Makers of 2U servers need to cool one processor that gives off more heat than an air heatsink can carry in that height. They want a sealed liquid cooler: a plate on the processor, a radiator across the chassis, and hoses between them. It arrives filled, and a technician with hand tools fits or removes it whole, without opening the loop. Apart from the radiator's bay and the space over the processor, only hoses find room. Cards on both sides of the chassis depend on the radiator's air, so the fans must sit symmetrically about its centre line.

The maker is a heat-exchanger shop. Its furnace takes work up to 500 mm long, and its budget allows moulds with two side slides at most.

| Need | Target or limit |
|---|---|
| Volume | 5,000 a year |
| Heat | 450 W, with 35 l/s of air at 35 °C; coolant at most 60 °C |
| Radiator bay | 440 wide, 86 high, 80 mm deep; ports may stand out towards the processor |
| Fans | four standard 80 mm, holes 71.5 mm square, M3 screws, on either air face |
| Processor | LGA4710 fasteners, M4, 57.6 x 102.5 mm; its centre 177.5 mm from the radiator's mid-plane and 87 mm to one side |
| Height of plate, without hose ends | 25 mm |
| Hose direction at the plate | adjustable by 90° or more |
| Supply | 12 V, at most 7 W, three-wire lead with tachometer |
| Hose pull | 100 N from any direction |
| Storage | filled, up to 70 °C |
| Life | 5 years' continuous running, no refill |
| Mass, filled | 2.8 kg |
| Factory cost | 180 euros |

**Design reasoning**

**What 450 W asks of air and coolant**

I size for 500 W to keep a margin. The air warms by 500 / (0.035 m³/s x 1.14 x 1006) = 12 K. I expect the pump to give 1.4 l/min, still to be tested. With 25% propylene glycol the coolant then warms by 500 / (0.0233 x 1.02 x 3950) = 5 K.

A filled loop at 70 °C needs room to expand. I leave 35 ml of air in it and estimate 1.1 bar at that temperature. So the loop is designed for 1.5 bar and tested at 2.25 bar.

**Where the pump can go**

| Question | Chosen | What loses, and why |
|---|---|---|
| Pump's place | middle of the radiator | On the plate: the pump is 25.7 mm from its seat to the top of its board, 29.7 with a 4 mm base; the limit is 25. At one end of the radiator: a 55 mm block against a 14.5 mm tank moves the fans 20 mm off centre. |
| Pump's make | own wheel and housing, bought motor parts | A complete bought pump pays for a second housing and adds two hose joints, against the cost aim. |
| Shaft | wet magnet behind a closed wall | A rotating seal wears and would have to stay tight for five years. |
| Core metal | aluminium | Fins and tubes hold 291 cm³ of metal: 0.8 kg in aluminium, 2.6 kg in copper. Copper breaks the mass limit. |
| Hose ends at plate | swivelling elbows | Fixed barbs give one direction only. |

Both hoses join the tank at one end. Hot coolant runs through the upper five rows of the first core, through the pump and along the upper rows of the second. It turns in the far tank and returns through the lower rows, passing beneath the pump by its own passage in the block.

**Ten rows between the fan screws**

The fan holes lie 35.75 mm above and below the middle, so an M3 screw reaches in to 34.25. Ten rows of 2 mm tube at 7.25 pitch end at 33.6. A screw that is too long may crush fins, but misses the tubes by 0.6.

Each row has two 28 mm tubes with 0.4 walls. Unsupported, their 26 mm flats would see 0.225 x 26² / (2 x 0.4²) = 475 MPa at test pressure, far beyond soft aluminium. Fins brazed on every 1.1 mm hold them, and each fin leg carries only 0.225 x 1.1 / 0.1 = 2.5 MPa.

The 22 fins have 2.2 m² of surface. With coolant entering at 60 °C the mean difference to the air is about 16 K, so they need 500 / (2.2 x 16) = 14 W/m²K. That is modest for passages 1 mm wide.

**A block that is also a pump housing**

The centre block is extruded with the return passage in its section, which saves milling it out. Plenums, air rooms, ports and the pump's seat are then cut. The air rooms rise 5.4 mm above the top tubes and hold part of the cushion.

The magnet is 12 mm across and the stator's bore 15.4. The 1.7 mm between them holds 0.6 of coolant, a 0.9 plastic wall and 0.2 of epoxy. The vanes reach a radius of 10.9. At 6,000 rpm that is 6.8 m/s, and half the density times its square is 24 kPa, about the pressure expected at shut-off.

Pump and board form one cartridge, held by four M2 screws on an O-ring. It can be run on the bench before it goes in.

**The plate: tenfold surface in 22 mm**

The copper base carries 140 skived fins, 36 long, 2 high and 0.2 thick. Their sides give 20,160 mm², ten times the area they stand on. A rubber pad closes their tops, and coolant enters through its 3 mm slot and leaves at both ends of the fins.

One moulded cover holds the fins' room, both passages and the elbow sockets, so no seam lies near the sockets. At test pressure the base is pushed off with 0.225 x 46.8 x 70.8 = 745 N, or 62 N for each of twelve screws. Seal and pad add their squeeze, and the threads' lasting hold in PPS is still to be calculated.

Each elbow turns on two O-rings. One flat steel key stands in the grooves of both stems, and the base traps it.

**Pieces and how they are made**

| Pieces | Material | Process | What it asks |
|---|---|---|---|
| Tubes | aluminium 3003 | stock, sawn | fins to hold the flats |
| Fins | clad 3003 strip | folded | one pitch, two heights |
| Headers | clad 3003 sheet | stamped | pegs to locate block and tanks |
| Side plates | aluminium 3003 | stamped, tapped | drawn collars for 2.4 mm of thread |
| Tanks | aluminium 6063 | milled from bar | round corners, flat rim; no casting tool |
| Centre block | aluminium 6063 | extruded, sawn, milled | all cutting before brazing |
| Barbs, fill boss, collars | aluminium 6063 | turned | one chucking |
| Fill plug | stainless steel | turned, key socket broached | two chuckings |
| Base | copper | laser cut, milled, skived | a raised pad for the fins |
| Cover, elbows, pump body, holder, impeller | PPS-GF40 | moulded | draft; two slides at most |
| Lid, spine plate | aluminium 5052 | laser cut | flat parts |
| Flow pad | EPDM | die cut | one thickness |
| Lock key | stainless steel | sawn bar | stock section |

Stator, magnet, shaft, bush, washer, O-rings, screws and hose are bought in. The driver board is FR4; its soldered parts are not drawn.

**One furnace run, then the wet parts**

1. Stack side plates, fins and tubes; add headers, block, tanks, barbs and fill boss. Braze, cool quickly, age to recover the 6063's strength, leak test and coat.
2. Glue the stator into the holder, fit the board, then rotor, washer and pump body. Run the pump, screw it into the block and fit the lid.
3. Tape the spine plate to the cover, put in elbows and key, lay in pad and seal, and screw on the base.
4. Push on the hoses, about 410 mm long, and crimp the collars.
5. Test, evacuate, fill by weight and plug.

**Does it meet the brief?**

| Target | Verdict |
|---|---|
| 5,000 a year | not shown: 20 a day over 250 days needs furnace, milling and skiving times; the moulds need no more than two slides |
| 450 W, coolant at 60 °C | to be tested; 14 W/m²K needed at 500 W |
| Bay 440 x 86 x 80 | met: 431 x 85 x 70, and 85.1 over the pump's lead; barbs and fill port stand out towards the processor |
| Furnace 500 mm | met: 431 |
| Fans | met: four M3 seats, 71.5 square, on each air face, centred at ±74 and ±154.5 mm |
| Processor pattern | met: 5 mm holes at 57.6 x 102.5; plate and hoses are drawn for its centre at 177.5 and 87 |
| Plate 25 mm high | met: 4 + 17 + 1 = 22 |
| Hose direction 90° | met: 143° for each elbow, with the other turned out of its way |
| 12 V, 7 W | 5.6 W rated, to be tested; the board's socket and the lead are not drawn, and need ground, 12 V and tachometer |
| 100 N on a hose | to be tested, above all the crimps' grip; stresses below |
| 70 °C storage | to be tested; about 1.1 bar expected |
| Five years, no refill | to be tested, once water loss through the hoses and the bush's wear are worked out |
| Fitted whole with hand tools | the loop stays closed; access to one fastener is not settled, see below |
| 2.8 kg | met: 1.945 dry + 0.545 coolant = 2.49 kg |
| 180 euros | not costed, and to be priced before release; own pump housing, extruded block, milled tanks and stock seals serve it |

For the barbs, the worst hose pull is sideways at the tip. In the radiator's barb it gives 1,260 Nmm / 18.9 mm³ = 67 MPa, which aged 6063 carries (yield 145 MPa or more) and annealed 6063 (about 50) would not. The elbow's barb sees 61 MPa. A slanting pull bends the elbow's stem at the key's groove with up to 100 x √(19.5² + 16.5²) / 40 = 64 MPa, without the notch's effect. That about doubles it, so the groove needs a sum against the hot strength of PPS-GF40, and a thicker root or larger radius if it fails.

These weak spots stay open:

- There is one pump, so its failure stops the cooling. Will the server shut down on the tachometer's signal? I must ask the buyer.
- Copper and aluminium share the coolant, which therefore depends on its inhibitor; its five-year life needs evidence.
- The 58 mm across block and headers passes no air; the buyer must say if any card sits behind it.
- Only 0.9 mm is left between the pump's lead and the chassis cover; tolerances must be added up.
- Both hoses pass about 6 mm beside the axis of one processor fastener, so a slim driver is needed, or the elbows must be swung aside first. If the buyer refuses both, the hoses need another path.

design.py (build123d, millimetres) builds the pieces and their assembly, and ends with product, the parts list, where each made piece names the folder of its shop programs. Its other words: bodies: what moves as one, the first standing still; joins: how the copies of a body hold; joints: a tree, each at 0 in the pose drawn; after: joints that move first; holds_by: the pair that keeps a setting, or hand, or load; order: each copy with the way it comes from, and how far; show: about six seconds of the product at work; set: formed after fitting; flexes: a piece that bends as the hinge; part_of: the larger machine; yearly: how many are made in a year; spec: the ratings, loads, sizes and flows of such a product; tools: tool points with their payload. Part 1 of 2:

FILE: design.py
"""Sealed liquid cooler for a 2U server: brazed radiator with the pump in its middle, two hoses, cold plate."""
import math

from build123d import *


# Radiator
DEPTH, HEIGHT, EDGE_R = 70, 84, 2
MID = HEIGHT / 2
WALL, ROOM_R = 3, 4.5  # brazing land and inside corners of tanks and block
BLOCK_L, HEADER_T, CORE_L, TANK_L = 55, 1.5, 170.5, 14.5
CORE_X = BLOCK_L / 2 + HEADER_T + CORE_L / 2
TANK_X = CORE_X + CORE_L / 2 + HEADER_T
TANK_ROOM, STAY_L = 12, 24
ROOM_W, ROOM_H = DEPTH - 2 * WALL, MID - 1.5 * WALL
ROOM_Z = (ROOM_H + WALL) / 2
ROWS, ROW_PITCH, TUBE_T = 10, 7.25, 2
TUBE_W, TUBE_WALL, LANE_PITCH, TUBE_PROUD = 28, 0.4, 33, 2  # two tubes side by side in each row
TUBE_L = CORE_L + 2 * (HEADER_T + TUBE_PROUD)
BRAZE_GAP, TUBE_PLAY = 0.1, 0.2  # on the diameter
PEG_D, PEG_H = 2.5, 0.7  # a peg in each corner of the rooms holds a header in place in the furnace
PEG_IN = ROOM_R - (ROOM_R - (PEG_D + BRAZE_GAP) / 2) * math.cos(math.radians(45))
PEGS = (ROOM_W - 2 * PEG_IN, HEIGHT - 2 * (WALL + PEG_IN))
FIN_T, FIN_PITCH, FIN_W = 0.1, 1.1, 59  # 23 fins an inch
FIN_H, FIN_COUNT, OUTER_FIN_H, OUTER_FIN_COUNT = ROW_PITCH - TUBE_T, 154, 6.7, 150
SIDE_T, SIDE_W, BEND_R = 1.2, 62, 1.2
SIDE_Z = ((ROWS - 1) * ROW_PITCH + TUBE_T) / 2 + OUTER_FIN_H + SIDE_T
ROW_ZS = [(row - (ROWS - 1) / 2) * ROW_PITCH for row in range(ROWS)]
FAN_HOLES, FAN_PITCH, FAN_THREAD = 71.5, 80.5, 3  # seat of a standard 80 mm fan, M3
FAN_XS = [fan * FAN_PITCH / 2 + hole * FAN_HOLES / 2 for fan in (-1, 1) for hole in (-1, 1)]
FAN_Z = SIDE_Z - FAN_HOLES / 2
TABS, TAB_H, TAB_R = [(-76, 14), (0, 20), (76, 14)], 9.5, 2  # middle and width
THREAD_COLLAR_H, THREAD_COLLAR_D, FOOT_H = 1.2, 4, 5.5  # a nut's height of thread; the feet at both ends are brazed to the headers

# Ports
BARB_Z, FILL_Z = 22.5, 12.5
PORT_X = 6.7
BARB_SOCKET, FILL_SOCKET, BORE = 8, 10, 5
FLANGE_D, FLANGE_T = 11, 2
BARB_ROOT, BARB_RIDGE, RIDGE_PITCH, RIDGES, BARB_NECK = 6.6, 7.6, 3.5, 3, 3.5  # for hose of 6 bore
RIDGE_BACK, RIDGE_LAND = 0.6, 0.4
BARB_L = BARB_NECK + RIDGES * RIDGE_PITCH
HOSE_D, HOSE_BORE = 11.5, 6
COLLAR_D, COLLAR_L = 13.5, 14.5
COLLAR_BORE, COLLAR_LIP, COLLAR_HOLE, COLLAR_PLAY = 11, 0.8, 7.9, 0.25  # as crimped
OPEN_COLLAR = (14.75, 12.5, 9.9)  # outside, bore and hole before crimping; the hose swells to 12.4 on the ridges
BOSS_D, BOSS_L, PLUG_HEAD, PLUG_CUP_D, PLUG_CUP = 13, 7, 3.5, 10, 2
PLUG_THREAD, PLUG_PITCH, PLUG_L, PLUG_NECK_D, PLUG_NECK, BOSS_SPIGOT = 8, 1, 12, 6.6, 2, 4  # M8 x 1; the spigot ends short of the tubes
PLUG_KEY, PLUG_KEY_DEPTH, PLUG_PILOT_DEPTH, PLUG_GLAND = 4, 3, 3.5, 11.2
CORD, GLAND_DEPTH, GLAND_W = 1.5, 1.2, 2  # the O-rings are squeezed 20%
BREAK = 0.3

# Lid
LID_L, LID_W, LID_T, LID_R, LID_PROUD = 48, 42, 2, 2, 1
LID_HOLES = (38, 33)
LID_PLAY = 0.2
M2, M2_CLEAR, M2_CSK, M2_L = 2, 2.4, 4.5, 6
SLOT_Y, SLOT_W, SLOT_TO, SLOT_R = -8.5, 5.5, 26.7, 1.5
LEAD_D = 1.1  # the lid holds the lead's three wires in a channel of this depth
SLOT_DEPTH = LID_T - LID_PROUD + LEAD_D

# Rooms in the centre block
PUMP_Z, POCKET, POCKET_R = 70, 36, 6.2
GATE_RELIEF = 1  # a scallop in the pocket's wall clears the vestige of the holder's gate
RELIEF_X = POCKET / 2 + GATE_RELIEF - POCKET_R
PUMP_BORE, PUMP_RING, PUMP_GLAND, PUMP_DEPTH = 30, 31, 34.2, 17.5  # the ring lies against the gland's outer wall
WELL_D, WELL_Z, SUCTION_D, SUCTION_Z = 18, 43.5, 7, 47.5
DELIVERY_D, DELIVERY_Y, DELIVERY_Z, DELIVERY_END = 6, 9.5, 56.5, -7
PLENUM_H, PLENUM_DEPTH = 35.5, 5
AIR_W, AIR_DEPTH = 11, 26  # rooms on both sides of the pump, whose tops hold part of the air cushion
AIR_Y = (ROOM_W - AIR_W) / 2
HOLDER_HOLES, TAP_DEPTH, PILOT_DEPTH = 27.5, 5.8, 7

# Pump, heights from the underside of the holder's flange
DRAFT = 1
PUMP_FIT, PUMP_WALL, GLUE_GAP = 0.25, 1.5, 0.2  # the stator is bedded in epoxy, which also carries its heat to the coolant
HOLDER_PLAY, HOLDER_T, HOLDER_DEPTH = 0.3, 2, 10.2
SPIGOT_D, SPIGOT_L, SPIGOT_TIGHT = 27.5, 2.2, 0.08  # the pump body's rim is pushed part way on, and the block's ledge pushes it home
BODY_FLOAT, KEY_PLAY = 0.3, 0.1  # the body stays short of the holder's shoulder, so that the flange always seats on its ring
BODY_H = PUMP_DEPTH - HOLDER_DEPTH - BODY_FLOAT
CAN_D, CAN_WALL, CAN_TOP, SEAT_D, SEAT_TOP, END_STOP = 13.2, 0.9, 4, 5, 6.5, 1.2
STATOR_D, STATOR_BORE, STATOR_H, STATOR_YOKE, POLES = 26, 15.4, 7, 1.8, 6
STATOR_LEDGE, HOLDER_LEAN = 0.6, 0.12  # the lean is the draft over the depth of the cup
STATOR_KEY = 2  # a rib in the holder and a notch in the yoke set the pins under their holes
STATOR_PIN_D, STATOR_PIN_HOLE, STATOR_PIN_TOP = 0.8, 1.1, 9
STATOR_PINS = [((STATOR_D - STATOR_YOKE) / 2 * math.cos(math.radians(a)), (STATOR_D - STATOR_YOKE) / 2 * math.sin(math.radians(a))) for a in (135, 165, 195, 225)]
MAGNET_D, MAGNET_BORE, MAGNET_FLAT, MAGNET_H, ROTOR_CAP = 12, 7, 3, 8, 0.8
SHROUD_Z, IMPELLER_D, VANES, VANE_H, VANE_T, VANE_ROOT, VANE_SWEEP = -12.5, 23, 5, 3, 1.2, 4.5, 50
SHAFT_D, SHAFT_L, SHAFT_Z, SHAFT_FLAT, SHAFT_FLAT_L = 2, 22, -16.5, 0.7, 3
BUSH_D, BUSH_L, BUSH_PLAY = 4, 14, 0.04
FLUSH_W, FLUSH_DEPTH = 0.6, 0.4
WASHER_D, WASHER_BORE, WASHER_T = 5, 2.2, 0.8
WASHER_Z = ROTOR_CAP - BUSH_L - WASHER_T
VOLUTE_D, VOLUTE_OFFSET, OUTLET_W, EYE_D, SPOKE_W = 25.4, 0.7, 5, 11, 1.2
BOARD_Z, BOARD_T, BOARD_PLAY, BOARD_R = 7.2, 1, 0.4, 1
BOARD_NOTCH, SOCKET_Y, SOCKET_NOTCH = 11, -7, -3  # the notches leave the holder's screws free; the socket faces +x into a longer one
POSTS, POST_D = [(7, -14), (-7, 14)], 4.4
TAPPING_D, TAPPING_PILOT, TAPPING_CLEAR, TAPPING_HEAD, BOARD_SCREW_L = 2.2, 1.87, 2.4, 4.2, 6.5

# Cold plate
PLATE_AT = (-87, -177.5, 0)
BASE_W, BASE_L, BASE_T, BASE_CLIP = 71, 112, 4, 5.5
MOUNT_HOLES, MOUNT_D = (57.6, 102.5), 5
MICRO_T, MICRO_PITCH, MICRO_H, MICRO_W, MICRO_COUNT = 0.2, 0.4, 2, 36, 140
MICRO_L = MICRO_COUNT * MICRO_PITCH
COVER_W, COVER_L, COVER_H, COVER_R, NOTCH_R = 64, 79, 6, 1, 5.5
NOSE_W, NOSE_L, NOSE_CLIP = 36, 101, 3
TROUGH_W, TROUGH_FLAT, SINK = 17, 7, 1
DIAMOND, DIAMOND_STEP, DIAMOND_H = 3.2, 3, 0.25
PAD_L, PAD_T, PAD_PLAY, JET_W, JET_L = 58, 1, 0.1, 3, 55
RIB_W, RIB_X, PAD_SQUEEZE = 1.5, 16, 0.25  # only ribs squeeze the pad, so that it cannot bow the cover
WET_W, WET_L, WET_R = 42, 66, 4
SEAL_CORD, SEAL_DEPTH, SEAL_W, SEAL_OFFSET = 2, 1.5, 2.6, 2.4  # squeezed 25%
WET_H = MICRO_H + PAD_T + PAD_PLAY
LUG_L, LUG_T, LUG_H, LUG_PITCH, LUG_PLAY = 4, 1.2, 0.8, 42, 0.3  # locate the pad
RIDGE_H, RIDGE_W, HEAD_W, FLARE_FROM, FLARE_TO = 17, 16, 25, -17, -21.5
FOOT_R, COVE_R = 1, 12
SPINE_T = 1
COVER_WALL, FEED_L, CHAMBER_W = 2, 53, 22
SWIVEL_X, SWIVEL_Z = 8, 12.5
SWIVEL_D, SWIVEL_DEPTH, SWIVEL_PLAY, SWIVEL_RING = 9, 15.5, 0.25, 6.5
MOUTH_D, MOUTH_L, MOUTH_CONE, STEM_FLOAT = 9.8, 7.5, 1, 0.5  # the rings pass the key's slot untouched
TIP_D = SWIVEL_D - 2 * GLAND_DEPTH
LOCK_AT, LOCK_W, GLAND_AT = 4, 2.4, 9.3  # from the mouth of the bore
RINGS_AT = (GLAND_AT + GLAND_W / 2, GLAND_AT + 1.5 * GLAND_W)
LOCK_BAR, LOCK_H, LOCK_R, LOCK_PLAY = (8, 2), 12.5, 0.4, 0.2  # one key stands on the base and reaches into the grooves of both elbows
LOCK_Y = NOSE_L / 2 - LOCK_AT
SCREW_EDGE = 3.7  # the base's screws keep two diameters from the cover's edge, seal groove and coring
SCREW_X, SCREW_YS, NOSE_SCREWS = COVER_W / 2 - SCREW_EDGE, (11, 34), (NOSE_W - 2 * SCREW_EDGE, 90)
CORING, CORING_H = [(SCREW_X, sum(SCREW_YS) / 2, 3.6, SCREW_YS[1] - SCREW_YS[0] - 2 * SCREW_EDGE), (24, 36.8, 2.6, 2.6)], 3  # middle and size
END_CORING_Y, END_CORING_L = 44, 9
NOSE_CORING = [(14.1, -27.8, 10, 7), (15, -39.7, 3.4, 6.5), (14.5, 39.7, 3.4, 3.5)]  # middle, length and height
BASE_SCREWS = [(sx * SCREW_X, sy * y) for sx in (-1, 1) for sy in (-1, 1) for y in SCREW_YS]
BASE_SCREWS += [(sx * NOSE_SCREWS[0] / 2, sy * NOSE_SCREWS[1] / 2) for sx in (-1, 1) for sy in (-1, 1)]
BASE_SCREW_L, BASE_SCREW_SUNK, BASE_PILOT_DEPTH = 8, 0.5, 5
FORMING_D, FORMING_PILOT, FORMING_CLEAR, FORMING_HEAD, FORMING_CSK = 1.8, 1.53, 2.1, 3.4, 4
ELBOW_REACH, NECK_D, LEG_D, HEEL, LEG_L = 12.5, 10, 10.5, 4.5, 5.5
ELBOW_BORE, ELBOW_PLAY = 4.5, 0.3
ELBOW_ANGLES = (54, 35)

# Hoses, from the tank to the elbows
HOSE_WAYS = [[(195, -91, 65), (155, -144, 68), (100, -183, 69), (35, -215, 71), (-38, -241, 57)],
             [(202, -98, 23), (180, -155, 29), (130, -197, 39), (65, -226, 48), (-10, -241, 44)]]

UP = (Align.CENTER, Align.CENTER, Align.MIN)
DOWN = (Align.CENTER, Align.CENTER, Align.MAX)
SLOPE = math.tan(math.radians(DRAFT))
BARB_PLACES = [Location((TANK_X + PORT_X, -DEPTH / 2, MID + side * BARB_Z), (90, 0, 0)) for side in (1, -1)]
FILL_PLACE = Location((-TANK_X - PORT_X, -DEPTH / 2, MID + FILL_Z), (90, 0, 0))
ELBOW_PLACES = [Pos(PLATE_AT) * Location((side * SWIVEL_X, -NOSE_L / 2 - ELBOW_REACH, SWIVEL_Z), (0, -angle, 0)) for side, angle in zip((-1, 1), ELBOW_ANGLES)]
LEG_PLACES = [place * Location((LEG_L, 0, 0), (0, 90, 0)) for place in ELBOW_PLACES]


def turned(outline, mode=Mode.ADD):
    """Revolves an outline of (radius, height) about z in the open builder."""
    return add(Solid.revolve(Face(Wire.make_polygon([(r, 0, z) for r, z in outline])), 360, Axis.Z), mode=mode)


def barb_outline(start):
    """The seat for the collar's lip and the ridges that grip the hose, as (radius, height) from the shoulder to the tip."""
    seat = (COLLAR_HOLE - COLLAR_PLAY) / 2
    outline = [(seat, start), (seat, start + COLLAR_LIP), (BARB_ROOT / 2, start + COLLAR_LIP + RIDGE_BACK)]
    for k in range(RIDGES):
        z = start + BARB_NECK + k * RIDGE_PITCH
        outline += [(BARB_ROOT / 2, z), (BARB_RIDGE / 2, z + RIDGE_BACK), (BARB_RIDGE / 2, z + RIDGE_BACK + RIDGE_LAND)]
    return outline + [(BARB_ROOT / 2, start + BARB_L)]


def make_tube():
    with BuildPart() as tube:
        with BuildSketch(Plane.YZ):
            SlotOverall(TUBE_W, TUBE_T)
            offset(amount=-TUBE_WALL, mode=Mode.SUBTRACT)
        extrude(amount=TUBE_L / 2, both=True)
    return tube.part


def make_fin(height=FIN_H, count=FIN_COUNT):
    over, under = [], []
    for k in range(count):
        x, rising = k * FIN_PITCH, 1 if k % 2 == 0 else -1
        low, high = 0 if k in (0, count - 1) else FIN_T, height - FIN_T
        over += [(x - rising * FIN_T / 2, z) for z in (low, height)[::rising]]
        under += [(x + rising * FIN_T / 2, z) for z in (0, high)[::rising]]
    with BuildPart() as fin:
        with BuildSketch(Plane.XZ):
            Polygon(*under, *over[::-1], align=None)
        extrude(amount=FIN_W, dir=(0, 1, 0))
    return fin.part


def make_outer_fin():
    """Taller, to give the fan screws room, and shorter, to lie between the side plate's feet."""
    return make_fin(OUTER_FIN_H, OUTER_FIN_COUNT)


def make_header():
    """Its pegs face away from the core; the rolled edges of the punched slots face the core and lead the tubes in."""
    with BuildPart() as header:
        with BuildSketch():
            RectangleRounded(DEPTH, HEIGHT, EDGE_R)
            with GridLocations(LANE_PITCH, ROW_PITCH, 2, ROWS):
                SlotOverall(TUBE_W + TUBE_PLAY, TUBE_T + TUBE_PLAY, mode=Mode.SUBTRACT)
        extrude(amount=HEADER_T)
        with GridLocations(*PEGS, 2, 2):
            Cylinder(PEG_D / 2, HEADER_T + PEG_H, align=UP)
            Cylinder(PEG_D / 2, PEG_H, align=UP, mode=Mode.SUBTRACT)
    return header.part


def make_side_plate():
    with BuildPart() as plate:
        with BuildSketch(Plane.YZ):
            with Locations((0, TAB_H)):
                RectangleRounded(DEPTH, 2 * TAB_H, BEND_R + SIDE_T)
                RectangleRounded(DEPTH - 2 * SIDE_T, 2 * (TAB_H - SIDE_T), BEND_R, mode=Mode.SUBTRACT)
        extrude(amount=CORE_L / 2, both=True)
        with BuildSketch(Plane.XZ):
            for x, width in TABS:
                with Locations((x, 0)):
                    RectangleRounded(width, 2 * TAB_H, TAB_R)
        extrude(amount=DEPTH, both=True, mode=Mode.INTERSECT)
        with BuildSketch(Plane.XZ):
            with Locations((0, FOOT_H)):
                RectangleRounded(CORE_L, 2 * FOOT_H, BEND_R + SIDE_T)
                RectangleRounded(CORE_L - 2 * SIDE_T, 2 * (FOOT_H - SIDE_T), BEND_R, mode=Mode.SUBTRACT)
            Rectangle(2 * CORE_L, 2 * FOOT_H, mode=Mode.INTERSECT)
        extrude(amount=SIDE_W / 2, both=True)
        with Locations(*[Location((x, side * (DEPTH / 2 - SIDE_T), FAN_Z), (side * 90, 0, 0)) for x in FAN_XS for side in (-1, 1)]):
            Cylinder(THREAD_COLLAR_D / 2, THREAD_COLLAR_H, align=UP)
            Cylinder(FAN_THREAD / 2, 4 * SIDE_T, mode=Mode.SUBTRACT)
    return plate.part


def tank(ports, socket, stay):
    """A tank with its rim on z = 0 and its ports in the wall at -x. A stay shorter than the room lets the coolant turn."""
    with BuildPart() as shell:
        with BuildSketch():
            RectangleRounded(DEPTH, HEIGHT, EDGE_R)
        extrude(amount=TANK_L)
        fillet(shell.edges().group_by(Axis.Z)[-1], EDGE_R - 0.01)
        with BuildSketch():
            if stay:
                RectangleRounded(ROOM_W, HEIGHT - 2 * WALL, ROOM_R)
                SlotOverall(stay, WALL, mode=Mode.SUBTRACT)
            else:
                with Locations((0, ROOM_Z), (0, -ROOM_Z)):
                    RectangleRounded(ROOM_W, ROOM_H, ROOM_R)
        extrude(amount=TANK_ROOM, mode=Mode.SUBTRACT)
        with Locations(*[Location((-DEPTH / 2, y, PORT_X), (0, -90, 0)) for y in ports]):
            Hole(socket / 2, WALL + 1)
    return shell.part


def make_hose_tank():
    return tank((BARB_Z, -BARB_Z), BARB_SOCKET, 0)


def make_return_tank():
    return tank((-FILL_Z,), FILL_SOCKET, STAY_L)


def blind_hole(d, depth):
    """A drilled hole with its point, down from z = 0."""
    with BuildPart() as hole:
        turned([(0, 0), (d / 2, 0), (d / 2, -depth), (0, -depth - d / 2 / math.tan(math.radians(59)))])
    return hole.part


def make_centre_block():
    lid_z = HEIGHT + LID_PROUD - LID_T
    pilot = blind_hole(M2 - 0.4, PILOT_DEPTH)
    with BuildPart() as block:
        # Extruded section with the return passage
        with BuildSketch(Plane.YZ):
            with Locations((0, MID)):
                RectangleRounded(DEPTH, HEIGHT, EDGE_R)
            with Locations((0, MID - ROOM_Z)):
                RectangleRounded(ROOM_W, ROOM_H, ROOM_R, mode=Mode.SUBTRACT)
        extrude(amount=BLOCK_L / 2, both=True)
        # Plenums in front of the upper tubes, and air rooms
        for side in (-1, 1):
            with BuildSketch(Plane.YZ.offset(side * BLOCK_L / 2)), Locations((0, MID + (WALL + PLENUM_H) / 2)):
                RectangleRounded(ROOM_W, PLENUM_H, ROOM_R)
            extrude(amount=-side * PLENUM_DEPTH, mode=Mode.SUBTRACT)
            with BuildSketch(Plane.YZ.offset(side * BLOCK_L / 2)), Locations((AIR_Y, MID + ROOM_Z), (-AIR_Y, MID + ROOM_Z)):
                RectangleRounded(AIR_W, ROOM_H, ROOM_R)
            extrude(amount=-side * AIR_DEPTH, mode=Mode.SUBTRACT)
        # Lid seat, dry pocket, and the lead's channel, which ends in a ramp
        with BuildSketch(Plane.XY.offset(lid_z)):
            RectangleRounded(LID_L + 2 * LID_PLAY, LID_W + 2 * LID_PLAY, LID_R + LID_PLAY)
        extrude(amount=LID_T, mode=Mode.SUBTRACT)
        with BuildSketch(Plane.XY.offset(PUMP_Z)):
            RectangleRounded(POCKET, POCKET, POCKET_R)
            with Locations((RELIEF_X, 0)):
                Circle(POCKET_R)
        extrude(amount=HEIGHT, mode=Mode.SUBTRACT)
        with BuildSketch(Plane.XY.offset(HEIGHT - SLOT_DEPTH)), Locations((0, SLOT_Y)):
            RectangleRounded(SLOT_TO - SLOT_DEPTH, SLOT_W, SLOT_R, align=(Align.MIN, Align.CENTER))
        extrude(amount=math.hypot(SLOT_DEPTH, SLOT_DEPTH), dir=(1, 0, 1), mode=Mode.SUBTRACT)
        # Pump bore, ring gland, suction well and both ports
        with Locations((0, 0, PUMP_Z)):
            CounterBoreHole(PUMP_BORE / 2, PUMP_GLAND / 2, GLAND_DEPTH, PUMP_DEPTH)
            Hole(WELL_D / 2, PUMP_Z - WELL_Z)
        with Locations(Location((0, 0, SUCTION_Z), (0, 90, 0))):
            Cylinder(SUCTION_D / 2, BLOCK_L / 2, align=UP, mode=Mode.SUBTRACT)
        with Locations(Location((DELIVERY_END, DELIVERY_Y, DELIVERY_Z), (0, -90, 0))):
            Cylinder(DELIVERY_D / 2, BLOCK_L / 2, align=UP, mode=Mode.SUBTRACT)
        # M2 threads for lid and holder
        for z, pitch in ((lid_z, LID_HOLES), (PUMP_Z, (HOLDER_HOLES, HOLDER_HOLES))):
            with Locations((0, 0, z)), GridLocations(*pitch, 2, 2):
                Cylinder(M2 / 2, TAP_DEPTH, align=DOWN, mode=Mode.SUBTRACT)
                add(pilot, mode=Mode.SUBTRACT)
    return block.part


def make_barb():
    spigot = (BARB_SOCKET - BRAZE_GAP) / 2
    with BuildPart() as barb:
        turned([(BORE / 2, -WALL), (spigot - BREAK, -WALL), (spigot, BREAK - WALL), (spigot, 0), (FLANGE_D / 2, 0), (FLANGE_D / 2, FLANGE_T),
                *barb_outline(FLANGE_T), (BORE / 2, FLANGE_T + BARB_L)])
    return barb.part


def make_fill_boss():
    spigot = (FILL_SOCKET - BRAZE_GAP) / 2
    with BuildPart() as boss:
        turned([(0, -BOSS_SPIGOT), (spigot - BREAK, -BOSS_SPIGOT), (spigot, BREAK - BOSS_SPIGOT), (spigot, 0), (BOSS_D / 2, 0), (BOSS_D / 2, BOSS_L - BREAK), (BOSS_D / 2 - BREAK, BOSS_L), (0, BOSS_L)])
        with Locations((0, 0, BOSS_L)):
            CounterBoreHole(PLUG_THREAD / 2, PLUG_GLAND / 2, GLAND_DEPTH)
    return boss.part

def make_fill_plug():
    r, head, neck = PLUG_THREAD / 2, BOSS_D / 2, PLUG_NECK_D / 2
    pilot = blind_hole(PLUG_KEY, PLUG_PILOT_DEPTH)
    with BuildPart() as plug:
        turned([(0, -PLUG_L), (neck, -PLUG_L), (r, r - neck - PLUG_L), (r, -PLUG_NECK), (neck, -PLUG_NECK), (neck, 0),
                (head, 0), (head, PLUG_HEAD - BREAK), (head - BREAK, PLUG_HEAD), (0, PLUG_HEAD)])
        with Locations((0, 0, PLUG_HEAD)):
            Hole(PLUG_CUP_D / 2, PLUG_CUP)
        with Locations((0, 0, PLUG_HEAD - PLUG_CUP)):
            add(pilot, mode=Mode.SUBTRACT)
        with BuildSketch(Plane.XY.offset(PLUG_HEAD - PLUG_CUP)):
            RegularPolygon(PLUG_KEY / 2 + 0.01, 6, major_radius=False)
        extrude(amount=-PLUG_KEY_DEPTH, mode=Mode.SUBTRACT)
    return plug.part


def make_collar(outside=COLLAR_D, bore=COLLAR_BORE, hole=COLLAR_HOLE):
    with BuildPart() as collar:
        Cylinder(outside / 2, COLLAR_L, align=UP)
        chamfer(collar.edges().filter_by(GeomType.CIRCLE), BREAK)
        with Locations((0, 0, COLLAR_L)):
            CounterBoreHole(hole / 2, bore / 2, COLLAR_L - COLLAR_LIP)
    return collar.part


def make_lid():
    with BuildPart() as lid:
        with BuildSketch():
            RectangleRounded(LID_L, LID_W, LID_R)
        extrude(amount=LID_T)
        with Locations((0, 0, LID_T)), GridLocations(*LID_HOLES, 2, 2):
            CounterSinkHole(M2_CLEAR / 2, M2_CSK / 2, counter_sink_angle=90)
    return lid.part


def make_shaft():
    with BuildPart() as shaft:
        Cylinder(SHAFT_D / 2, SHAFT_L, align=UP)
        with Locations((SHAFT_FLAT, 0, SHAFT_L)):
            Box(SHAFT_D, SHAFT_D, SHAFT_FLAT_L, align=(Align.MIN, Align.CENTER, Align.MAX), mode=Mode.SUBTRACT)
    return shaft.part


def make_holder():
    """The wall between the wet rotor and the dry stator, moulded round the shaft's flat."""
    rim, can, seat, ledge = (PUMP_BORE - PUMP_FIT) / 2, CAN_D / 2, (STATOR_D + GLUE_GAP) / 2, STATOR_D / 2 - STATOR_LEDGE
    shaft = Pos(0, 0, SHAFT_Z) * make_shaft()
    floor, roof, lean = PUMP_WALL - HOLDER_DEPTH, CAN_TOP - PUMP_WALL, HOLDER_LEAN
    spigot, shoulder = SPIGOT_D / 2, SPIGOT_L - HOLDER_DEPTH
    with BuildPart() as holder:
        with BuildSketch():
            RectangleRounded(POCKET - 2 * HOLDER_PLAY, POCKET - 2 * HOLDER_PLAY, POCKET_R - HOLDER_PLAY)
            Circle(STATOR_D / 2 + 0.5, mode=Mode.SUBTRACT)
            with GridLocations(HOLDER_HOLES, HOLDER_HOLES, 2, 2):
                Circle(M2_CLEAR / 2, mode=Mode.SUBTRACT)
        extrude(amount=HOLDER_T)
        turned([(0, END_STOP), (SEAT_D / 2, END_STOP), (SEAT_D / 2, roof), (can - lean, roof), (can, -HOLDER_DEPTH), (spigot - BREAK, -HOLDER_DEPTH),
                (spigot, BREAK - HOLDER_DEPTH), (spigot, shoulder), (rim - lean, shoulder), (rim, 0), (rim, HOLDER_T),
                (seat + lean, HOLDER_T), (seat, -STATOR_H), (ledge, -STATOR_H), (ledge, floor),
                (can + CAN_WALL, floor), (can + CAN_WALL - lean, CAN_TOP), (SEAT_D / 2, CAN_TOP), (SEAT_D / 2, SEAT_TOP), (0, SEAT_TOP)])
        add(shaft, mode=Mode.SUBTRACT)
        # A lug keys the pump body by its outlet, a rib the stator by its notch
        with BuildSketch(Plane.XY.offset(shoulder)):
            Circle(rim - 2 * lean)
            Circle(seat, mode=Mode.SUBTRACT)
            with Locations((0, DELIVERY_Y)):
                Rectangle(PUMP_BORE, OUTLET_W - 2 * KEY_PLAY, align=(Align.MAX, Align.CENTER), mode=Mode.INTERSECT)
        extrude(amount=-SPIGOT_L)
        with BuildSketch(Plane.XY.offset(-STATOR_H)), Locations((ledge + STATOR_LEDGE, 0)):
            Rectangle(2 * STATOR_LEDGE - KEY_PLAY, STATOR_KEY)
        extrude(amount=STATOR_H, taper=DRAFT * 0.6)
        with BuildSketch(Plane.XY.offset(BOARD_Z)), Locations(*POSTS):
            Circle(POST_D / 2)
        extrude(amount=HOLDER_T - BOARD_Z, taper=-DRAFT)
        with Locations(*[(x, y, BOARD_Z) for x, y in POSTS]):
            Hole(TAPPING_PILOT / 2, BOARD_SCREW_L - BOARD_T + 0.6)
    return holder.part


def make_magnet():
    with BuildPart() as magnet:
        with BuildSketch():
            Circle(MAGNET_BORE / 2)
            split(bisect_by=Plane.YZ.offset(MAGNET_FLAT), keep=Keep.BOTTOM)
        bore = extrude(amount=-MAGNET_H, mode=Mode.PRIVATE)
        Cylinder(MAGNET_D / 2, MAGNET_H, align=DOWN)
        add(bore, mode=Mode.SUBTRACT)
    return magnet.part


def make_bush():
    """Coolant from the impeller's rim rises round the magnet and returns to the eye by these grooves, which flushes air out of the can."""
    with BuildPart() as bush:
        Cylinder(BUSH_D / 2, BUSH_L, align=UP)
        Hole((SHAFT_D + BUSH_PLAY) / 2)
        Box(SHAFT_D + 2 * FLUSH_DEPTH, FLUSH_W, BUSH_L, align=UP, mode=Mode.SUBTRACT)
        Box(2 * BUSH_D, FLUSH_W, FLUSH_DEPTH, align=UP, mode=Mode.SUBTRACT)
    return bush.part


def make_impeller():
    """Moulded round its bush and through its magnet, which a flat keys. The vanes curve back from the way it turns, anticlockwise from above."""
    hub, tip, top = MAGNET_D / 2 - 1, IMPELLER_D / 2, SHROUD_Z + PUMP_WALL
    magnet = make_magnet()
    with BuildPart() as impeller:
        turned([(0, SHROUD_Z), (tip, SHROUD_Z), (tip, top), (MAGNET_D / 2 + 0.1, top), (MAGNET_D / 2, -MAGNET_H), (hub, -MAGNET_H), (hub, ROTOR_CAP), (0, ROTOR_CAP)])
        add(magnet, mode=Mode.SUBTRACT)
        Hole(BUSH_D / 2)
        with BuildSketch(mode=Mode.PRIVATE) as vane:
            with BuildLine(mode=Mode.PRIVATE):
                arc = RadiusArc((VANE_ROOT, 0), Vector(tip - VANE_T, 0).rotate(Axis.Z, -VANE_SWEEP), tip - 2)
            SlotArc(arc, VANE_T)
        with BuildSketch(Plane.XY.offset(SHROUD_Z)), PolarLocations(0, VANES):
            add(vane.sketch)
        extrude(amount=-VANE_H)
    return impeller.part


def make_pump_body():
    """The volute, with its eye below and its outlet toward -x. The outlet splits the rim, which springs onto the holder."""
    floor = PUMP_WALL - PUMP_DEPTH
    with BuildPart() as body:
        with BuildSketch(Plane.XY.offset(-PUMP_DEPTH)):
            Circle((PUMP_BORE - PUMP_FIT) / 2)
        extrude(amount=BODY_H + SPIGOT_L, taper=DRAFT * 0.6)
        with Locations((0, 0, BODY_H - PUMP_DEPTH)):
            Cylinder((SPIGOT_D - SPIGOT_TIGHT) / 2, SPIGOT_L, align=UP, mode=Mode.SUBTRACT)
        with BuildSketch(Plane.XY.offset(floor)), Locations((0, VOLUTE_OFFSET)):
            Circle(VOLUTE_D / 2)
        extrude(amount=PUMP_DEPTH / 2, taper=-DRAFT * 0.6, mode=Mode.SUBTRACT)
        with BuildSketch(Plane.XY.offset(floor)), Locations((0, DELIVERY_Y)):
            Rectangle(PUMP_BORE, OUTLET_W, align=(Align.MAX, Align.CENTER))
        extrude(amount=PUMP_DEPTH / 2, taper=-DRAFT * 0.6, mode=Mode.SUBTRACT)
        with BuildSketch(Plane.XY.offset(floor)):
            Circle(EYE_D / 2)
            with PolarLocations(EYE_D / 2, 3):
                Rectangle(EYE_D, SPOKE_W, mode=Mode.SUBTRACT)
        extrude(amount=-PUMP_WALL, mode=Mode.SUBTRACT)
        turned([(0, -PUMP_DEPTH), (SEAT_D / 2, -PUMP_DEPTH), (SEAT_D / 2, floor), (SEAT_D / 2 - 0.1, WASHER_Z), (0, WASHER_Z)])
        with Locations((0, 0, WASHER_Z)):
            Hole(WASHER_BORE / 2)
    return body.part


def make_stator():
    tooth, shoe, coil = 2.6, 0.7, 1.3
    with BuildPart() as stator:
        with BuildSketch():
            Circle(STATOR_BORE / 2 + shoe)
            Circle(STATOR_BORE / 2, mode=Mode.SUBTRACT)
            with PolarLocations(STATOR_BORE / 2, POLES, 30):
                Rectangle(4 * shoe, 1.5, mode=Mode.SUBTRACT)
            with PolarLocations(STATOR_BORE / 2 + shoe / 2, POLES):
                Rectangle((STATOR_D - STATOR_BORE - STATOR_YOKE) / 2, tooth, align=(Align.MIN, Align.CENTER))
        extrude(amount=-STATOR_H)
        turned([(STATOR_D / 2 - STATOR_YOKE, 0), (STATOR_D / 2, 0), (STATOR_D / 2, -STATOR_H), (STATOR_D / 2 - STATOR_YOKE, -STATOR_H)])
        with Locations((0, 0, -STATOR_H / 2)), PolarLocations((STATOR_D + STATOR_BORE) / 4 - shoe, POLES):
            Box(2.2, tooth + 2 * coil, STATOR_H + 2 * coil)
        with Locations((STATOR_D / 2, 0)):
            Box(2 * (STATOR_LEDGE + KEY_PLAY), STATOR_KEY + KEY_PLAY, STATOR_H, align=DOWN, mode=Mode.SUBTRACT)
        with Locations(*STATOR_PINS):
            Cylinder(STATOR_PIN_D / 2, STATOR_PIN_TOP, align=UP)
    return stator.part


def make_board():
    with BuildPart() as board:
        with BuildSketch():
            Rectangle(POCKET - 2 * BOARD_PLAY, 2 * BOARD_NOTCH)
            Rectangle(2 * BOARD_NOTCH, POCKET - 2 * BOARD_PLAY)
            with Locations((BOARD_NOTCH, SOCKET_NOTCH)):
                Rectangle(POCKET, POCKET, align=(Align.MIN, Align.MAX), mode=Mode.SUBTRACT)
            fillet(vertices(), BOARD_R)
            with Locations(*POSTS):
                Circle(TAPPING_CLEAR / 2, mode=Mode.SUBTRACT)
            with Locations(*STATOR_PINS):
                Circle(STATOR_PIN_HOLE / 2, mode=Mode.SUBTRACT)
        extrude(amount=BOARD_T)
    return board.part


def base_outline():
    """Three corners are clipped; the square one shows which way round the plate goes."""
    x, y, c = BASE_W / 2, BASE_L / 2, BASE_CLIP
    return [(-x, y), (-x, c - y), (c - x, -y), (x - c, -y), (x, c - y), (x, y - c), (x - c, y)]


def make_base():
    with BuildPart() as base:
        with BuildSketch():
            Polygon(*base_outline(), align=None)
        extrude(amount=BASE_T)
        chamfer(base.edges().filter_by(Plane.XY), BREAK)
        with GridLocations(*MOUNT_HOLES, 2, 2):
            Hole(MOUNT_D / 2)
            Cone(MOUNT_D / 2 + BREAK, MOUNT_D / 2, BREAK, align=UP, mode=Mode.SUBTRACT)
        with Locations(*[Location((x, y, BASE_SCREW_SUNK - (FORMING_CSK - FORMING_HEAD) / 2), (180, 0, 0)) for x, y in BASE_SCREWS]):
            CounterSinkHole(FORMING_CLEAR / 2, FORMING_CSK / 2, counter_sink_angle=90)
            Cylinder(FORMING_CSK / 2, BASE_SCREW_SUNK, align=UP, mode=Mode.SUBTRACT)
        with BuildSketch(Plane.XY.offset(BASE_T)), GridLocations(0, MICRO_PITCH, 1, MICRO_COUNT):
            Rectangle(MICRO_W, MICRO_T)
        extrude(amount=MICRO_H)
    return base.part


def make_pad():
    """Of 40 Shore A. Seals the tops of the microfins, so that the coolant enters them only by its slot."""
    with BuildPart() as pad:
        with BuildSketch():
            RectangleRounded(MICRO_W, PAD_L, 1)
            SlotOverall(JET_L, JET_W, rotation=90, mode=Mode.SUBTRACT)
        extrude(amount=PAD_T)
    return pad.part


def make_plate_seal():
    """A stock O-ring, as it lies in its groove."""
    with BuildPart() as seal:
        with BuildSketch(mode=Mode.PRIVATE) as way:
            RectangleRounded(WET_W + 2 * SEAL_OFFSET, WET_L + 2 * SEAL_OFFSET, WET_R + SEAL_OFFSET)
        with BuildSketch(Plane.XZ), Locations((WET_W / 2 + SEAL_OFFSET, 0)):
            Circle(SEAL_CORD / 2)
        sweep(path=way.wire())
    return seal.part


def make_lock_key():
    with BuildPart() as key:
        with BuildSketch():
            RectangleRounded(*LOCK_BAR, LOCK_R)
        extrude(amount=LOCK_H)
    return key.part


def mirrored(half):
    return half + [(-x, y) for x, y in half[::-1]]


def ridge_outline(inset=0):
    end, head, ridge = NOSE_L / 2 - inset, HEAD_W / 2 - inset, RIDGE_W / 2 - inset
    return mirrored([(head, -end), (head, FLARE_TO), (ridge, FLARE_FROM), (ridge, end)])


def cove(width, r, y0, y1):
    """Blends both feet of a ridge of that width into the cover's top."""
    top, reach = min(COVER_H + r, RIDGE_H), width / 2 + r - (COVER_H + r + 2) * SLOPE
    with BuildPart() as blend:
        with BuildSketch(), Locations((0, (y0 + y1) / 2)):
            Rectangle(2 * reach, y1 - y0)
        extrude(amount=top - 0.1, taper=DRAFT)
        with BuildSketch(Plane.XZ), Locations((0, COVER_H + 0.99 * r)), GridLocations(2 * reach, 0, 2, 1):
            Circle(r)
        extrude(amount=NOSE_L, both=True, mode=Mode.SUBTRACT)
    return blend.part


def cover_outside():
    x, y, nose, end = COVER_W / 2, COVER_L / 2, NOSE_W / 2, NOSE_L / 2
    quarter = [(x, y), (nose, y), (nose, end - NOSE_CLIP), (nose - NOSE_CLIP, end)]
    lattice = [(RIDGE_W / 2 + DIAMOND_STEP * i, DIAMOND_STEP * j) for i in range(1, 8) for j in range(-12, 16) if (i + j) % 2]
    diamonds = [(side * u, v) for u, v in lattice for side in (-1, 1)
                if abs(v) > TROUGH_W / 2 + DIAMOND and (v < y - DIAMOND or u < nose - DIAMOND) and (v > FLARE_FROM + 1 or u > nose + DIAMOND)]
    coves = [cove(HEAD_W, COVE_R, -NOSE_L, FLARE_TO - 0.2), cove(RIDGE_W, FOOT_R, FLARE_TO, NOSE_L)]
    with BuildPart() as cover:
        # Plate with a trough across its middle, and the ridge with its head
        Box(COVER_W + 2, NOSE_L + 2, COVER_H, align=UP)
        with BuildSketch(Plane.YZ):
            Polygon(*mirrored([(TROUGH_FLAT / 2, COVER_H - SINK), (TROUGH_W / 2, COVER_H)]), align=None)
        extrude(amount=COVER_W, both=True, mode=Mode.SUBTRACT)
        with BuildSketch():
            Polygon(*ridge_outline(), align=None)
        extrude(amount=RIDGE_H, taper=DRAFT)
        add(coves)
        # Outline, notches and tread pattern
        with BuildSketch():
            Polygon(*mirrored([(u, -v) for u, v in quarter[::-1]] + quarter), align=None)
            fillet(vertices(), COVER_R)
        extrude(amount=RIDGE_H, taper=DRAFT, mode=Mode.INTERSECT)
        with Locations((x, 0), (-x, 0)):
            Cone(NOTCH_R, NOTCH_R + COVER_H * SLOPE, COVER_H, align=UP, mode=Mode.SUBTRACT)
        with BuildSketch(Plane.XY.offset(COVER_H)), Locations(*diamonds):
            Rectangle(DIAMOND, DIAMOND, rotation=45)
        extrude(amount=DIAMOND_H)
    return cover.part


def cover_rooms():
    """All that is open toward the base. The pad closes the feed channel from below."""
    w, ridge, chamber, feed = COVER_WALL, RIDGE_W / 2 - COVER_WALL, CHAMBER_W / 2, FEED_L / 2
    channel = [(-ridge, -feed), (chamber, -feed), (chamber, FLARE_TO - w / 2), (ridge, FLARE_FROM), (ridge, feed), (-ridge, feed)]
    with BuildPart() as rooms:
        # Wet room, with ribs on the pad and lugs round it
        with BuildSketch():
            RectangleRounded(WET_W, WET_L, WET_R)
        extrude(amount=WET_H, taper=DRAFT)
        with BuildSketch(Plane.XY.offset(WET_H)):
            Polygon(*channel, align=None)
            offset(amount=w)
            with GridLocations(2 * RIB_X, 0, 2, 1):
                SlotOverall(JET_L, RIB_W, rotation=90)
        extrude(amount=-PAD_PLAY - PAD_SQUEEZE, mode=Mode.SUBTRACT)
        with Locations((0, 0, WET_H)):
            with GridLocations(MICRO_W + LUG_T + 2 * LUG_PLAY, LUG_PITCH, 2, 2):
                Box(LUG_T, LUG_L, LUG_H, align=DOWN, mode=Mode.SUBTRACT)
            with GridLocations(2 * ridge, PAD_L + LUG_T + 2 * LUG_PLAY, 2, 2):
                Box(LUG_L, LUG_T, LUG_H, align=DOWN, mode=Mode.SUBTRACT)
        # Feed channel and return chamber
        with BuildSketch():
            Polygon(*channel, align=None)
            with Locations((-chamber, -WET_L / 2)):
                Rectangle(chamber + SWIVEL_X - BORE / 2 - w, WET_L / 2 - feed - w, align=(Align.MIN, Align.MIN))
                Rectangle(chamber - ridge - w, WET_L / 2 + FLARE_TO - w / 2, align=(Align.MIN, Align.MIN))
            fillet(vertices(), w / 2)
        extrude(amount=RIDGE_H - w, taper=DRAFT)
        # Seal groove, coring, screw holes and the key's slot
        with BuildSketch():
            for grow, mode in ((SEAL_OFFSET + SEAL_W / 2, Mode.ADD), (SEAL_OFFSET - SEAL_W / 2, Mode.SUBTRACT)):
                RectangleRounded(WET_W + 2 * grow, WET_L + 2 * grow, WET_R + grow, mode=mode)
        extrude(amount=SEAL_DEPTH)
        with BuildSketch():
            for u, v, width, length in CORING:
                with Locations(*corners(2 * u, 2 * v)):
                    RectangleRounded(width, length, 1.2)
            with Locations((0, END_CORING_Y)):
                RectangleRounded(NOSE_SCREWS[0] - 2 * SCREW_EDGE, END_CORING_L, 1.2)
        extrude(amount=CORING_H)
        for u, v, length, height in NOSE_CORING:
            with BuildSketch(), Locations((u, v), (-u, v)):
                SlotOverall(length, w, rotation=90)
            extrude(amount=height, taper=DRAFT)
        with Locations(*BASE_SCREWS):
            Cylinder(FORMING_PILOT / 2, BASE_PILOT_DEPTH, align=UP)
        with BuildSketch(Plane.XY.offset(LOCK_H + 2 * LOCK_PLAY)), Locations((0, -LOCK_Y)):
            Rectangle(*[size + LOCK_PLAY for size in LOCK_BAR])
        extrude(amount=-LOCK_H - 2 * LOCK_PLAY, taper=-DRAFT * 0.6)
    return rooms.part


def swivel_bores():
    """The sockets for both elbows, with their passages into the return chamber and the feed channel."""
    lean, gland, pilot = MOUTH_L * SLOPE * 0.6, GLAND_AT + 2 * GLAND_W, (TIP_D + SWIVEL_PLAY) / 2
    bores = []
    for side, end in ((-1, (NOSE_L - WET_L) / 2 + 1), (1, (NOSE_L - FEED_L) / 2 + 1)):
        with BuildPart() as bore:
            turned([(0, -1), (MOUTH_D / 2 + lean, -1), (MOUTH_D / 2, MOUTH_L), (SWIVEL_D / 2 + lean / 3, MOUTH_L + MOUTH_CONE), (SWIVEL_D / 2 - lean / 3, gland),
                    (pilot, gland), (pilot, SWIVEL_DEPTH), (BORE / 2, SWIVEL_DEPTH), (BORE / 2 - 1.2 * lean, end), (0, end)])
        bores.append(Location((side * SWIVEL_X, -NOSE_L / 2, SWIVEL_Z - BASE_T), (-90, 0, 0)) * bore.part)
    return bores


def make_cover():
    """One moulding holds all the coolant: there is no seam near the elbows' sockets."""
    w, end, outside, hollows = COVER_WALL, NOSE_L / 2, cover_outside(), [cover_rooms(), *swivel_bores()]
    lock, chamber = LOCK_Y - LOCK_BAR[1] / 2 - w, WET_L / 2 + w
    # Coring under the spine plate: middle, width, ends and floor
    coring = [(0, RIDGE_W - 2.3 * w, FEED_L / 2 + w, end - 1.2 * w, CORING_H + w), (0, 2 * (SWIVEL_X - w) - SWIVEL_D, -lock, -chamber, WET_H + w),
              (0, HEAD_W - 2.3 * w, 1.2 * w - end, -chamber, RIDGE_H - w), (SWIVEL_X, BORE - 0.6, SWIVEL_DEPTH + w - end, -FEED_L / 2 - w, SWIVEL_Z - BASE_T + BORE / 2 + w)]
    with BuildPart() as cover:
        add(outside)
        add(hollows, mode=Mode.SUBTRACT)
        for x, width, y0, y1, floor in coring:
            with BuildSketch(Plane.XY.offset(RIDGE_H)), Locations((x, (y0 + y1) / 2)):
                RectangleRounded(width, y1 - y0, w / 2)
            extrude(amount=floor - RIDGE_H, taper=DRAFT, mode=Mode.SUBTRACT)
    return cover.part


def make_spine_plate():
    """Brushed; it closes the ridge's coring and stays dry."""
    with BuildPart() as plate:
        with BuildSketch():
            Polygon(*ridge_outline(BREAK), align=None)
            fillet(vertices(), SPINE_T / 2)
        extrude(amount=SPINE_T)
    return plate.part

def elbow_bores():
    """The passages of stem (+y) and leg (+x)."""
    stem_end, leg_end = ELBOW_REACH + SWIVEL_DEPTH - STEM_FLOAT, LEG_L + BARB_L
    with BuildPart() as stem:
        turned([(0, 0), (ELBOW_BORE / 2, 0), (BORE / 2, stem_end + 1), (0, stem_end + 1)])
    with BuildPart() as leg:
        turned([(0, -BORE / 2), (ELBOW_BORE / 2 + 0.03, -BORE / 2), (BORE / 2, leg_end + 1), (0, leg_end + 1)])
    return Rot(-90, 0, 0) * stem.part, Rot(0, 90, 0) * leg.part


def elbow_outside():
    """Both rings sit on the stem's plain tip, between its shoulder and the socket's step; the tip runs in the socket behind them."""
    mouth, r, tip, root = (MOUTH_D - SWIVEL_PLAY) / 2, (SWIVEL_D - SWIVEL_PLAY) / 2, TIP_D / 2, SWIVEL_X - (LOCK_BAR[0] + LOCK_PLAY) / 2
    shoulder, a, b, step, gland, end = [ELBOW_REACH + at for at in (-ELBOW_PLAY, LOCK_AT - LOCK_W / 2, LOCK_AT + LOCK_W / 2, MOUTH_L - STEM_FLOAT, GLAND_AT, SWIVEL_DEPTH - STEM_FLOAT)]
    with BuildPart() as stem:
        turned([(0, 0), (NECK_D / 2, 0), (NECK_D / 2, shoulder), (mouth, shoulder), (mouth, a), (root, a), (root, b), (mouth, b), (mouth, step),
                (r, step), (r, gland), (tip, gland), (tip, end - BREAK), (tip - BREAK, end), (0, end)])
        rounds = stem.edges().filter_by(GeomType.CIRCLE)
        fillet([e for e in rounds if abs(e.radius - root) < 0.01 or abs(e.radius - tip) < 0.01 and e.arc_center.Z < gland + 0.01], LOCK_R)
    with BuildPart() as leg:
        turned([(0, -HEEL), (LEG_D / 2 - 1, -HEEL), (LEG_D / 2, 1 - HEEL), (LEG_D / 2, LEG_L), *barb_outline(LEG_L), (0, LEG_L + BARB_L)])
    with BuildPart() as elbow:
        add(stem.part, rotation=(-90, 0, 0))
        add(leg.part, rotation=(0, 90, 0))
    return elbow.part


def make_elbow():
    outside, bores = elbow_outside(), elbow_bores()
    with BuildPart() as elbow:
        add(outside)
        add(bores, mode=Mode.SUBTRACT)
    return elbow.part


def make_hose(k):
    tank_end, plate_end = BARB_PLACES[k] * Pos(0, 0, FLANGE_T), LEG_PLACES[k]
    a, b, c, d = [(place * Pos(0, 0, z)).position for place, z in ((tank_end, COLLAR_LIP), (tank_end, COLLAR_L + 1), (plate_end, COLLAR_L + 1), (plate_end, COLLAR_LIP))]
    with BuildPart() as hose:
        with BuildLine():
            Line(a, b)
            Spline(b, *HOSE_WAYS[k], c, tangents=(b - a, d - c))
            Line(c, d)
        with BuildSketch(Plane(a, z_dir=b - a)):
            Circle(HOSE_D / 2)
            Circle(HOSE_BORE / 2, mode=Mode.SUBTRACT)
        sweep()
    return hose.part


def make_sleeve(d, bore, length):
    with BuildPart() as sleeve:
        Cylinder(d / 2, length, align=UP)
        if bore:
            Hole(bore / 2)
    return sleeve.part


def make_o_ring(bore):
    with BuildPart() as ring:
        Torus((bore + CORD) / 2, CORD / 2)
    return ring.part


def make_countersunk_screw(d, head, length, key):
    with BuildPart() as screw:
        turned([(0, 0), (head / 2, 0), (d / 2, (d - head) / 2), (d / 2, 0.2 - length), (d / 2 - 0.2, -length), (0, -length)])
        with BuildSketch():
            RegularPolygon(key / 2, 6, major_radius=False)
        extrude(amount=-0.9, mode=Mode.SUBTRACT)
    return screw.part


def make_pan_screw(d, head, height, length):
    with BuildPart() as screw:
        Cylinder(head / 2, height, align=UP)
        fillet(screw.edges().sort_by(Axis.Z)[-1], height / 2)
        Cylinder(d / 2, length, align=DOWN)
        with Locations((0, 0, height)), PolarLocations(0, 2, angular_range=180):
            Box(d, 0.5, height / 2, align=DOWN, mode=Mode.SUBTRACT)
    return screw.part


def corners(across, along):
    return [(sx * across / 2, sy * along / 2) for sx in (-1, 1) for sy in (-1, 1)]


if __name__ == "__main__":
    tube, fin, header, side_plate, barb, collar, elbow = make_tube(), make_fin(), make_header(), make_side_plate(), make_barb(), make_collar(), make_elbow()
    lid_screw, holder_screw = make_countersunk_screw(M2, M2_CSK, M2_L, 1.3), make_pan_screw(M2, 4, 1.6, M2_L)
    board_screw = make_pan_screw(TAPPING_D, TAPPING_HEAD, 1.8, BOARD_SCREW_L)
    base_screw = make_countersunk_screw(FORMING_D, FORMING_HEAD, BASE_SCREW_L, 1.3)
    outer_fin, swivel_ring = make_outer_fin(), make_o_ring(SWIVEL_RING)
    pump, plate, ring_z = Pos(0, 0, PUMP_Z), Pos(PLATE_AT), CORD / 2 - GLAND_DEPTH
    across = Rot(0, 90, 0) * Rot(0, 0, 90)
    assembly = Compound(children=[
        Location() * make_centre_block(),  # Centre block-1
        *[Pos(s * CORE_X, lane * LANE_PITCH / 2, MID + z) * tube for s in (-1, 1) for z in ROW_ZS for lane in (-1, 1)],  # Tube
        *[Pos(s * CORE_X - (FIN_COUNT - 1) * FIN_PITCH / 2, -FIN_W / 2, MID + z + TUBE_T / 2) * fin for s in (-1, 1) for z in ROW_ZS[:-1]],  # Fin
        *[Pos(s * CORE_X - (OUTER_FIN_COUNT - 1) * FIN_PITCH / 2, -FIN_W / 2, MID + z) * outer_fin for s in (-1, 1) for z in (SIDE_T - SIDE_Z, ROW_ZS[-1] + TUBE_T / 2)],  # Outer fin
        *[Location((s * CORE_X, 0, MID + up * SIDE_Z), (90 + up * 90, 0, 0)) * side_plate for s in (-1, 1) for up in (-1, 1)],  # Side plate
        *[Pos(s * (CORE_X + out * CORE_L / 2), 0, MID) * across * Rot(90 - s * out * 90, 0, 0) * header for s in (-1, 1) for out in (-1, 1)],  # Header
        Pos(TANK_X, 0, MID) * across * make_hose_tank(),  # Hose tank-1
        Pos(-TANK_X, 0, MID) * across * Rot(180, 0, 0) * make_return_tank(),  # Return tank-1
        *[place * barb for place in BARB_PLACES],  # Barb
        FILL_PLACE * make_fill_boss(),  # Fill boss-1
        FILL_PLACE * Pos(0, 0, BOSS_L + ring_z) * make_o_ring(PLUG_THREAD),  # Plug ring-1
        FILL_PLACE * Pos(0, 0, BOSS_L) * make_fill_plug(),  # Fill plug-1
        pump * make_pump_body(),  # Pump body-1
        pump * make_holder(),  # Holder-1
        pump * Pos(0, 0, ring_z) * make_o_ring(PUMP_RING),  # Pump ring-1
        pump * Pos(0, 0, SHAFT_Z) * make_shaft(),  # Shaft-1
        pump * Pos(0, 0, WASHER_Z) * make_sleeve(WASHER_D, WASHER_BORE, WASHER_T),  # Thrust washer-1
        pump * Pos(0, 0, ROTOR_CAP - BUSH_L) * make_bush(),  # Bush-1
        pump * make_impeller(),  # Impeller-1
        pump * make_magnet(),  # Magnet-1
        pump * make_stator(),  # Stator-1
        *[pump * Pos(x, y, HOLDER_T) * holder_screw for x, y in corners(HOLDER_HOLES, HOLDER_HOLES)],  # Holder screw
        pump * Pos(0, 0, BOARD_Z) * make_board(),  # Driver board-1
        *[pump * Pos(x, y, BOARD_Z + BOARD_T) * board_screw for x, y in POSTS],  # Board screw
        Pos(0, 0, HEIGHT + LID_PROUD - LID_T) * make_lid(),  # Lid-1
        *[Pos(x, y, HEIGHT + LID_PROUD) * lid_screw for x, y in corners(*LID_HOLES)],  # Lid screw
        plate * make_base(),  # Base-1
        plate * Pos(0, 0, BASE_T + MICRO_H) * make_pad(),  # Flow pad-1
        plate * Pos(0, 0, BASE_T + SEAL_DEPTH - SEAL_CORD / 2) * make_plate_seal(),  # Plate seal-1
        plate * Pos(0, 0, BASE_T) * make_cover(),  # Cover-1
        plate * Pos(0, 0, BASE_T + RIDGE_H) * make_spine_plate(),  # Spine plate-1
        *[plate * Location((x, y, BASE_SCREW_SUNK), (180, 0, 0)) * base_screw for x, y in BASE_SCREWS],  # Base screw
        plate * Pos(0, -LOCK_Y, BASE_T) * make_lock_key(),  # Lock key-1
        *[place * elbow for place in ELBOW_PLACES],  # Elbow
        *[place * Location((0, ELBOW_REACH + at, 0), (90, 0, 0)) * swivel_ring for place in ELBOW_PLACES for at in RINGS_AT],  # Swivel ring
        *[place * collar for place in [barb_place * Pos(0, 0, FLANGE_T) for barb_place in BARB_PLACES] + LEG_PLACES],  # Collar
        Location() * make_hose(0),  # Return hose-1
        Location() * make_hose(1),  # Supply hose-1
    ])


def copies(name, *numbers):
    return [f"{name}-{n}" for n in numbers]


def core(k):
    """The brazed joints of core k, and the steps that stack it; a comb holds the tubes at their pitch for the headers."""
    fins = [f"Outer fin-{2 * k + 1}", *copies("Fin", *range(k * (ROWS - 1) + 1, (k + 1) * (ROWS - 1) + 1)), f"Outer fin-{2 * k + 2}"]
    rows = [copies("Tube", 2 * (k * ROWS + row) + 1, 2 * (k * ROWS + row) + 2) for row in range(ROWS)]
    sides, headers, way = copies("Side plate", 2 * k + 1, 2 * k + 2), copies("Header", 2 * k + 1, 2 * k + 2), 2 * k - 1
    pairs = [(other, tube) for row, tubes in enumerate(rows) for tube in tubes for other in fins[row:row + 2] + headers]
    pairs += [(sides[0], fins[0]), (sides[1], fins[-1])] + [(side, header) for side in sides for header in headers]
    layers = [layer for fin, tubes in zip(fins, rows + [sides[1:]]) for layer in ([fin], tubes)]
    steps = [{"put": sides[:1]}] + [{"put": layer, "from": [0, 0, 1], "travel": 20} for layer in layers]
    return pairs, steps + [{"put": [header], "from": [out, 0, 0], "travel": 10} for header, out in zip(headers, (-way, way))]


def put(names, way, travel):
    return {"put": names, "from": way, "travel": travel}


def o_ring(bore):
    return {"bought": f"ORING {bore}x{CORD}", "material": "rubber EPDM", "finish": "black rubber"}


ABOVE, BELOW, FRONT = [0, 0, 1], [0, 0, -1], [0, -1, 0]
LEG_WAYS = [[math.cos(math.radians(angle)), 0, math.sin(math.radians(angle))] for angle in ELBOW_ANGLES]
WORKING_BAR, PUMP_LPM = 1.5, 1.4  # the flow that the pump gives in this loop
BLACK, CORE_BLACK, CLAD, PPS = "#17181b paint", "black passivated", "aluminium 3003 brazing sheet", "PPS-GF40"
HOSE = {"bought": "EPDM coolant hose 6 x 11.5 with braided polyester sleeve, 410 long, 10 bar", "material": "rubber EPDM", "finish": "black rubber", "grams": 36, "flexible": True}
BRAZED = core(0)[0] + core(1)[0] + [("Header-1", "Centre block-1"), ("Header-3", "Centre block-1"), ("Header-2", "Return tank-1"), ("Header-4", "Hose tank-1"),
                                    ("Barb-1", "Hose tank-1"), ("Barb-2", "Hose tank-1"), ("Fill boss-1", "Return tank-1")]

product = {
    "name": "2U server liquid cooler with the pump in the radiator",
    "yearly": 5000,
    "part_of": "2U server",
    "pieces": {
        "Centre block": {"folder": "centre_block", "material": "aluminium 6063-T6", "finish": BLACK},
        "Tube": {"folder": "tube", "material": "aluminium 3003-H14", "finish": CORE_BLACK},
        "Fin": {"folder": "fin", "material": CLAD, "finish": CORE_BLACK},
        "Outer fin": {"folder": "outer_fin", "material": CLAD, "finish": CORE_BLACK},
        "Side plate": {"folder": "side_plate", "material": "aluminium 3003-H14", "finish": BLACK},
        "Header": {"folder": "header", "material": CLAD, "finish": BLACK},
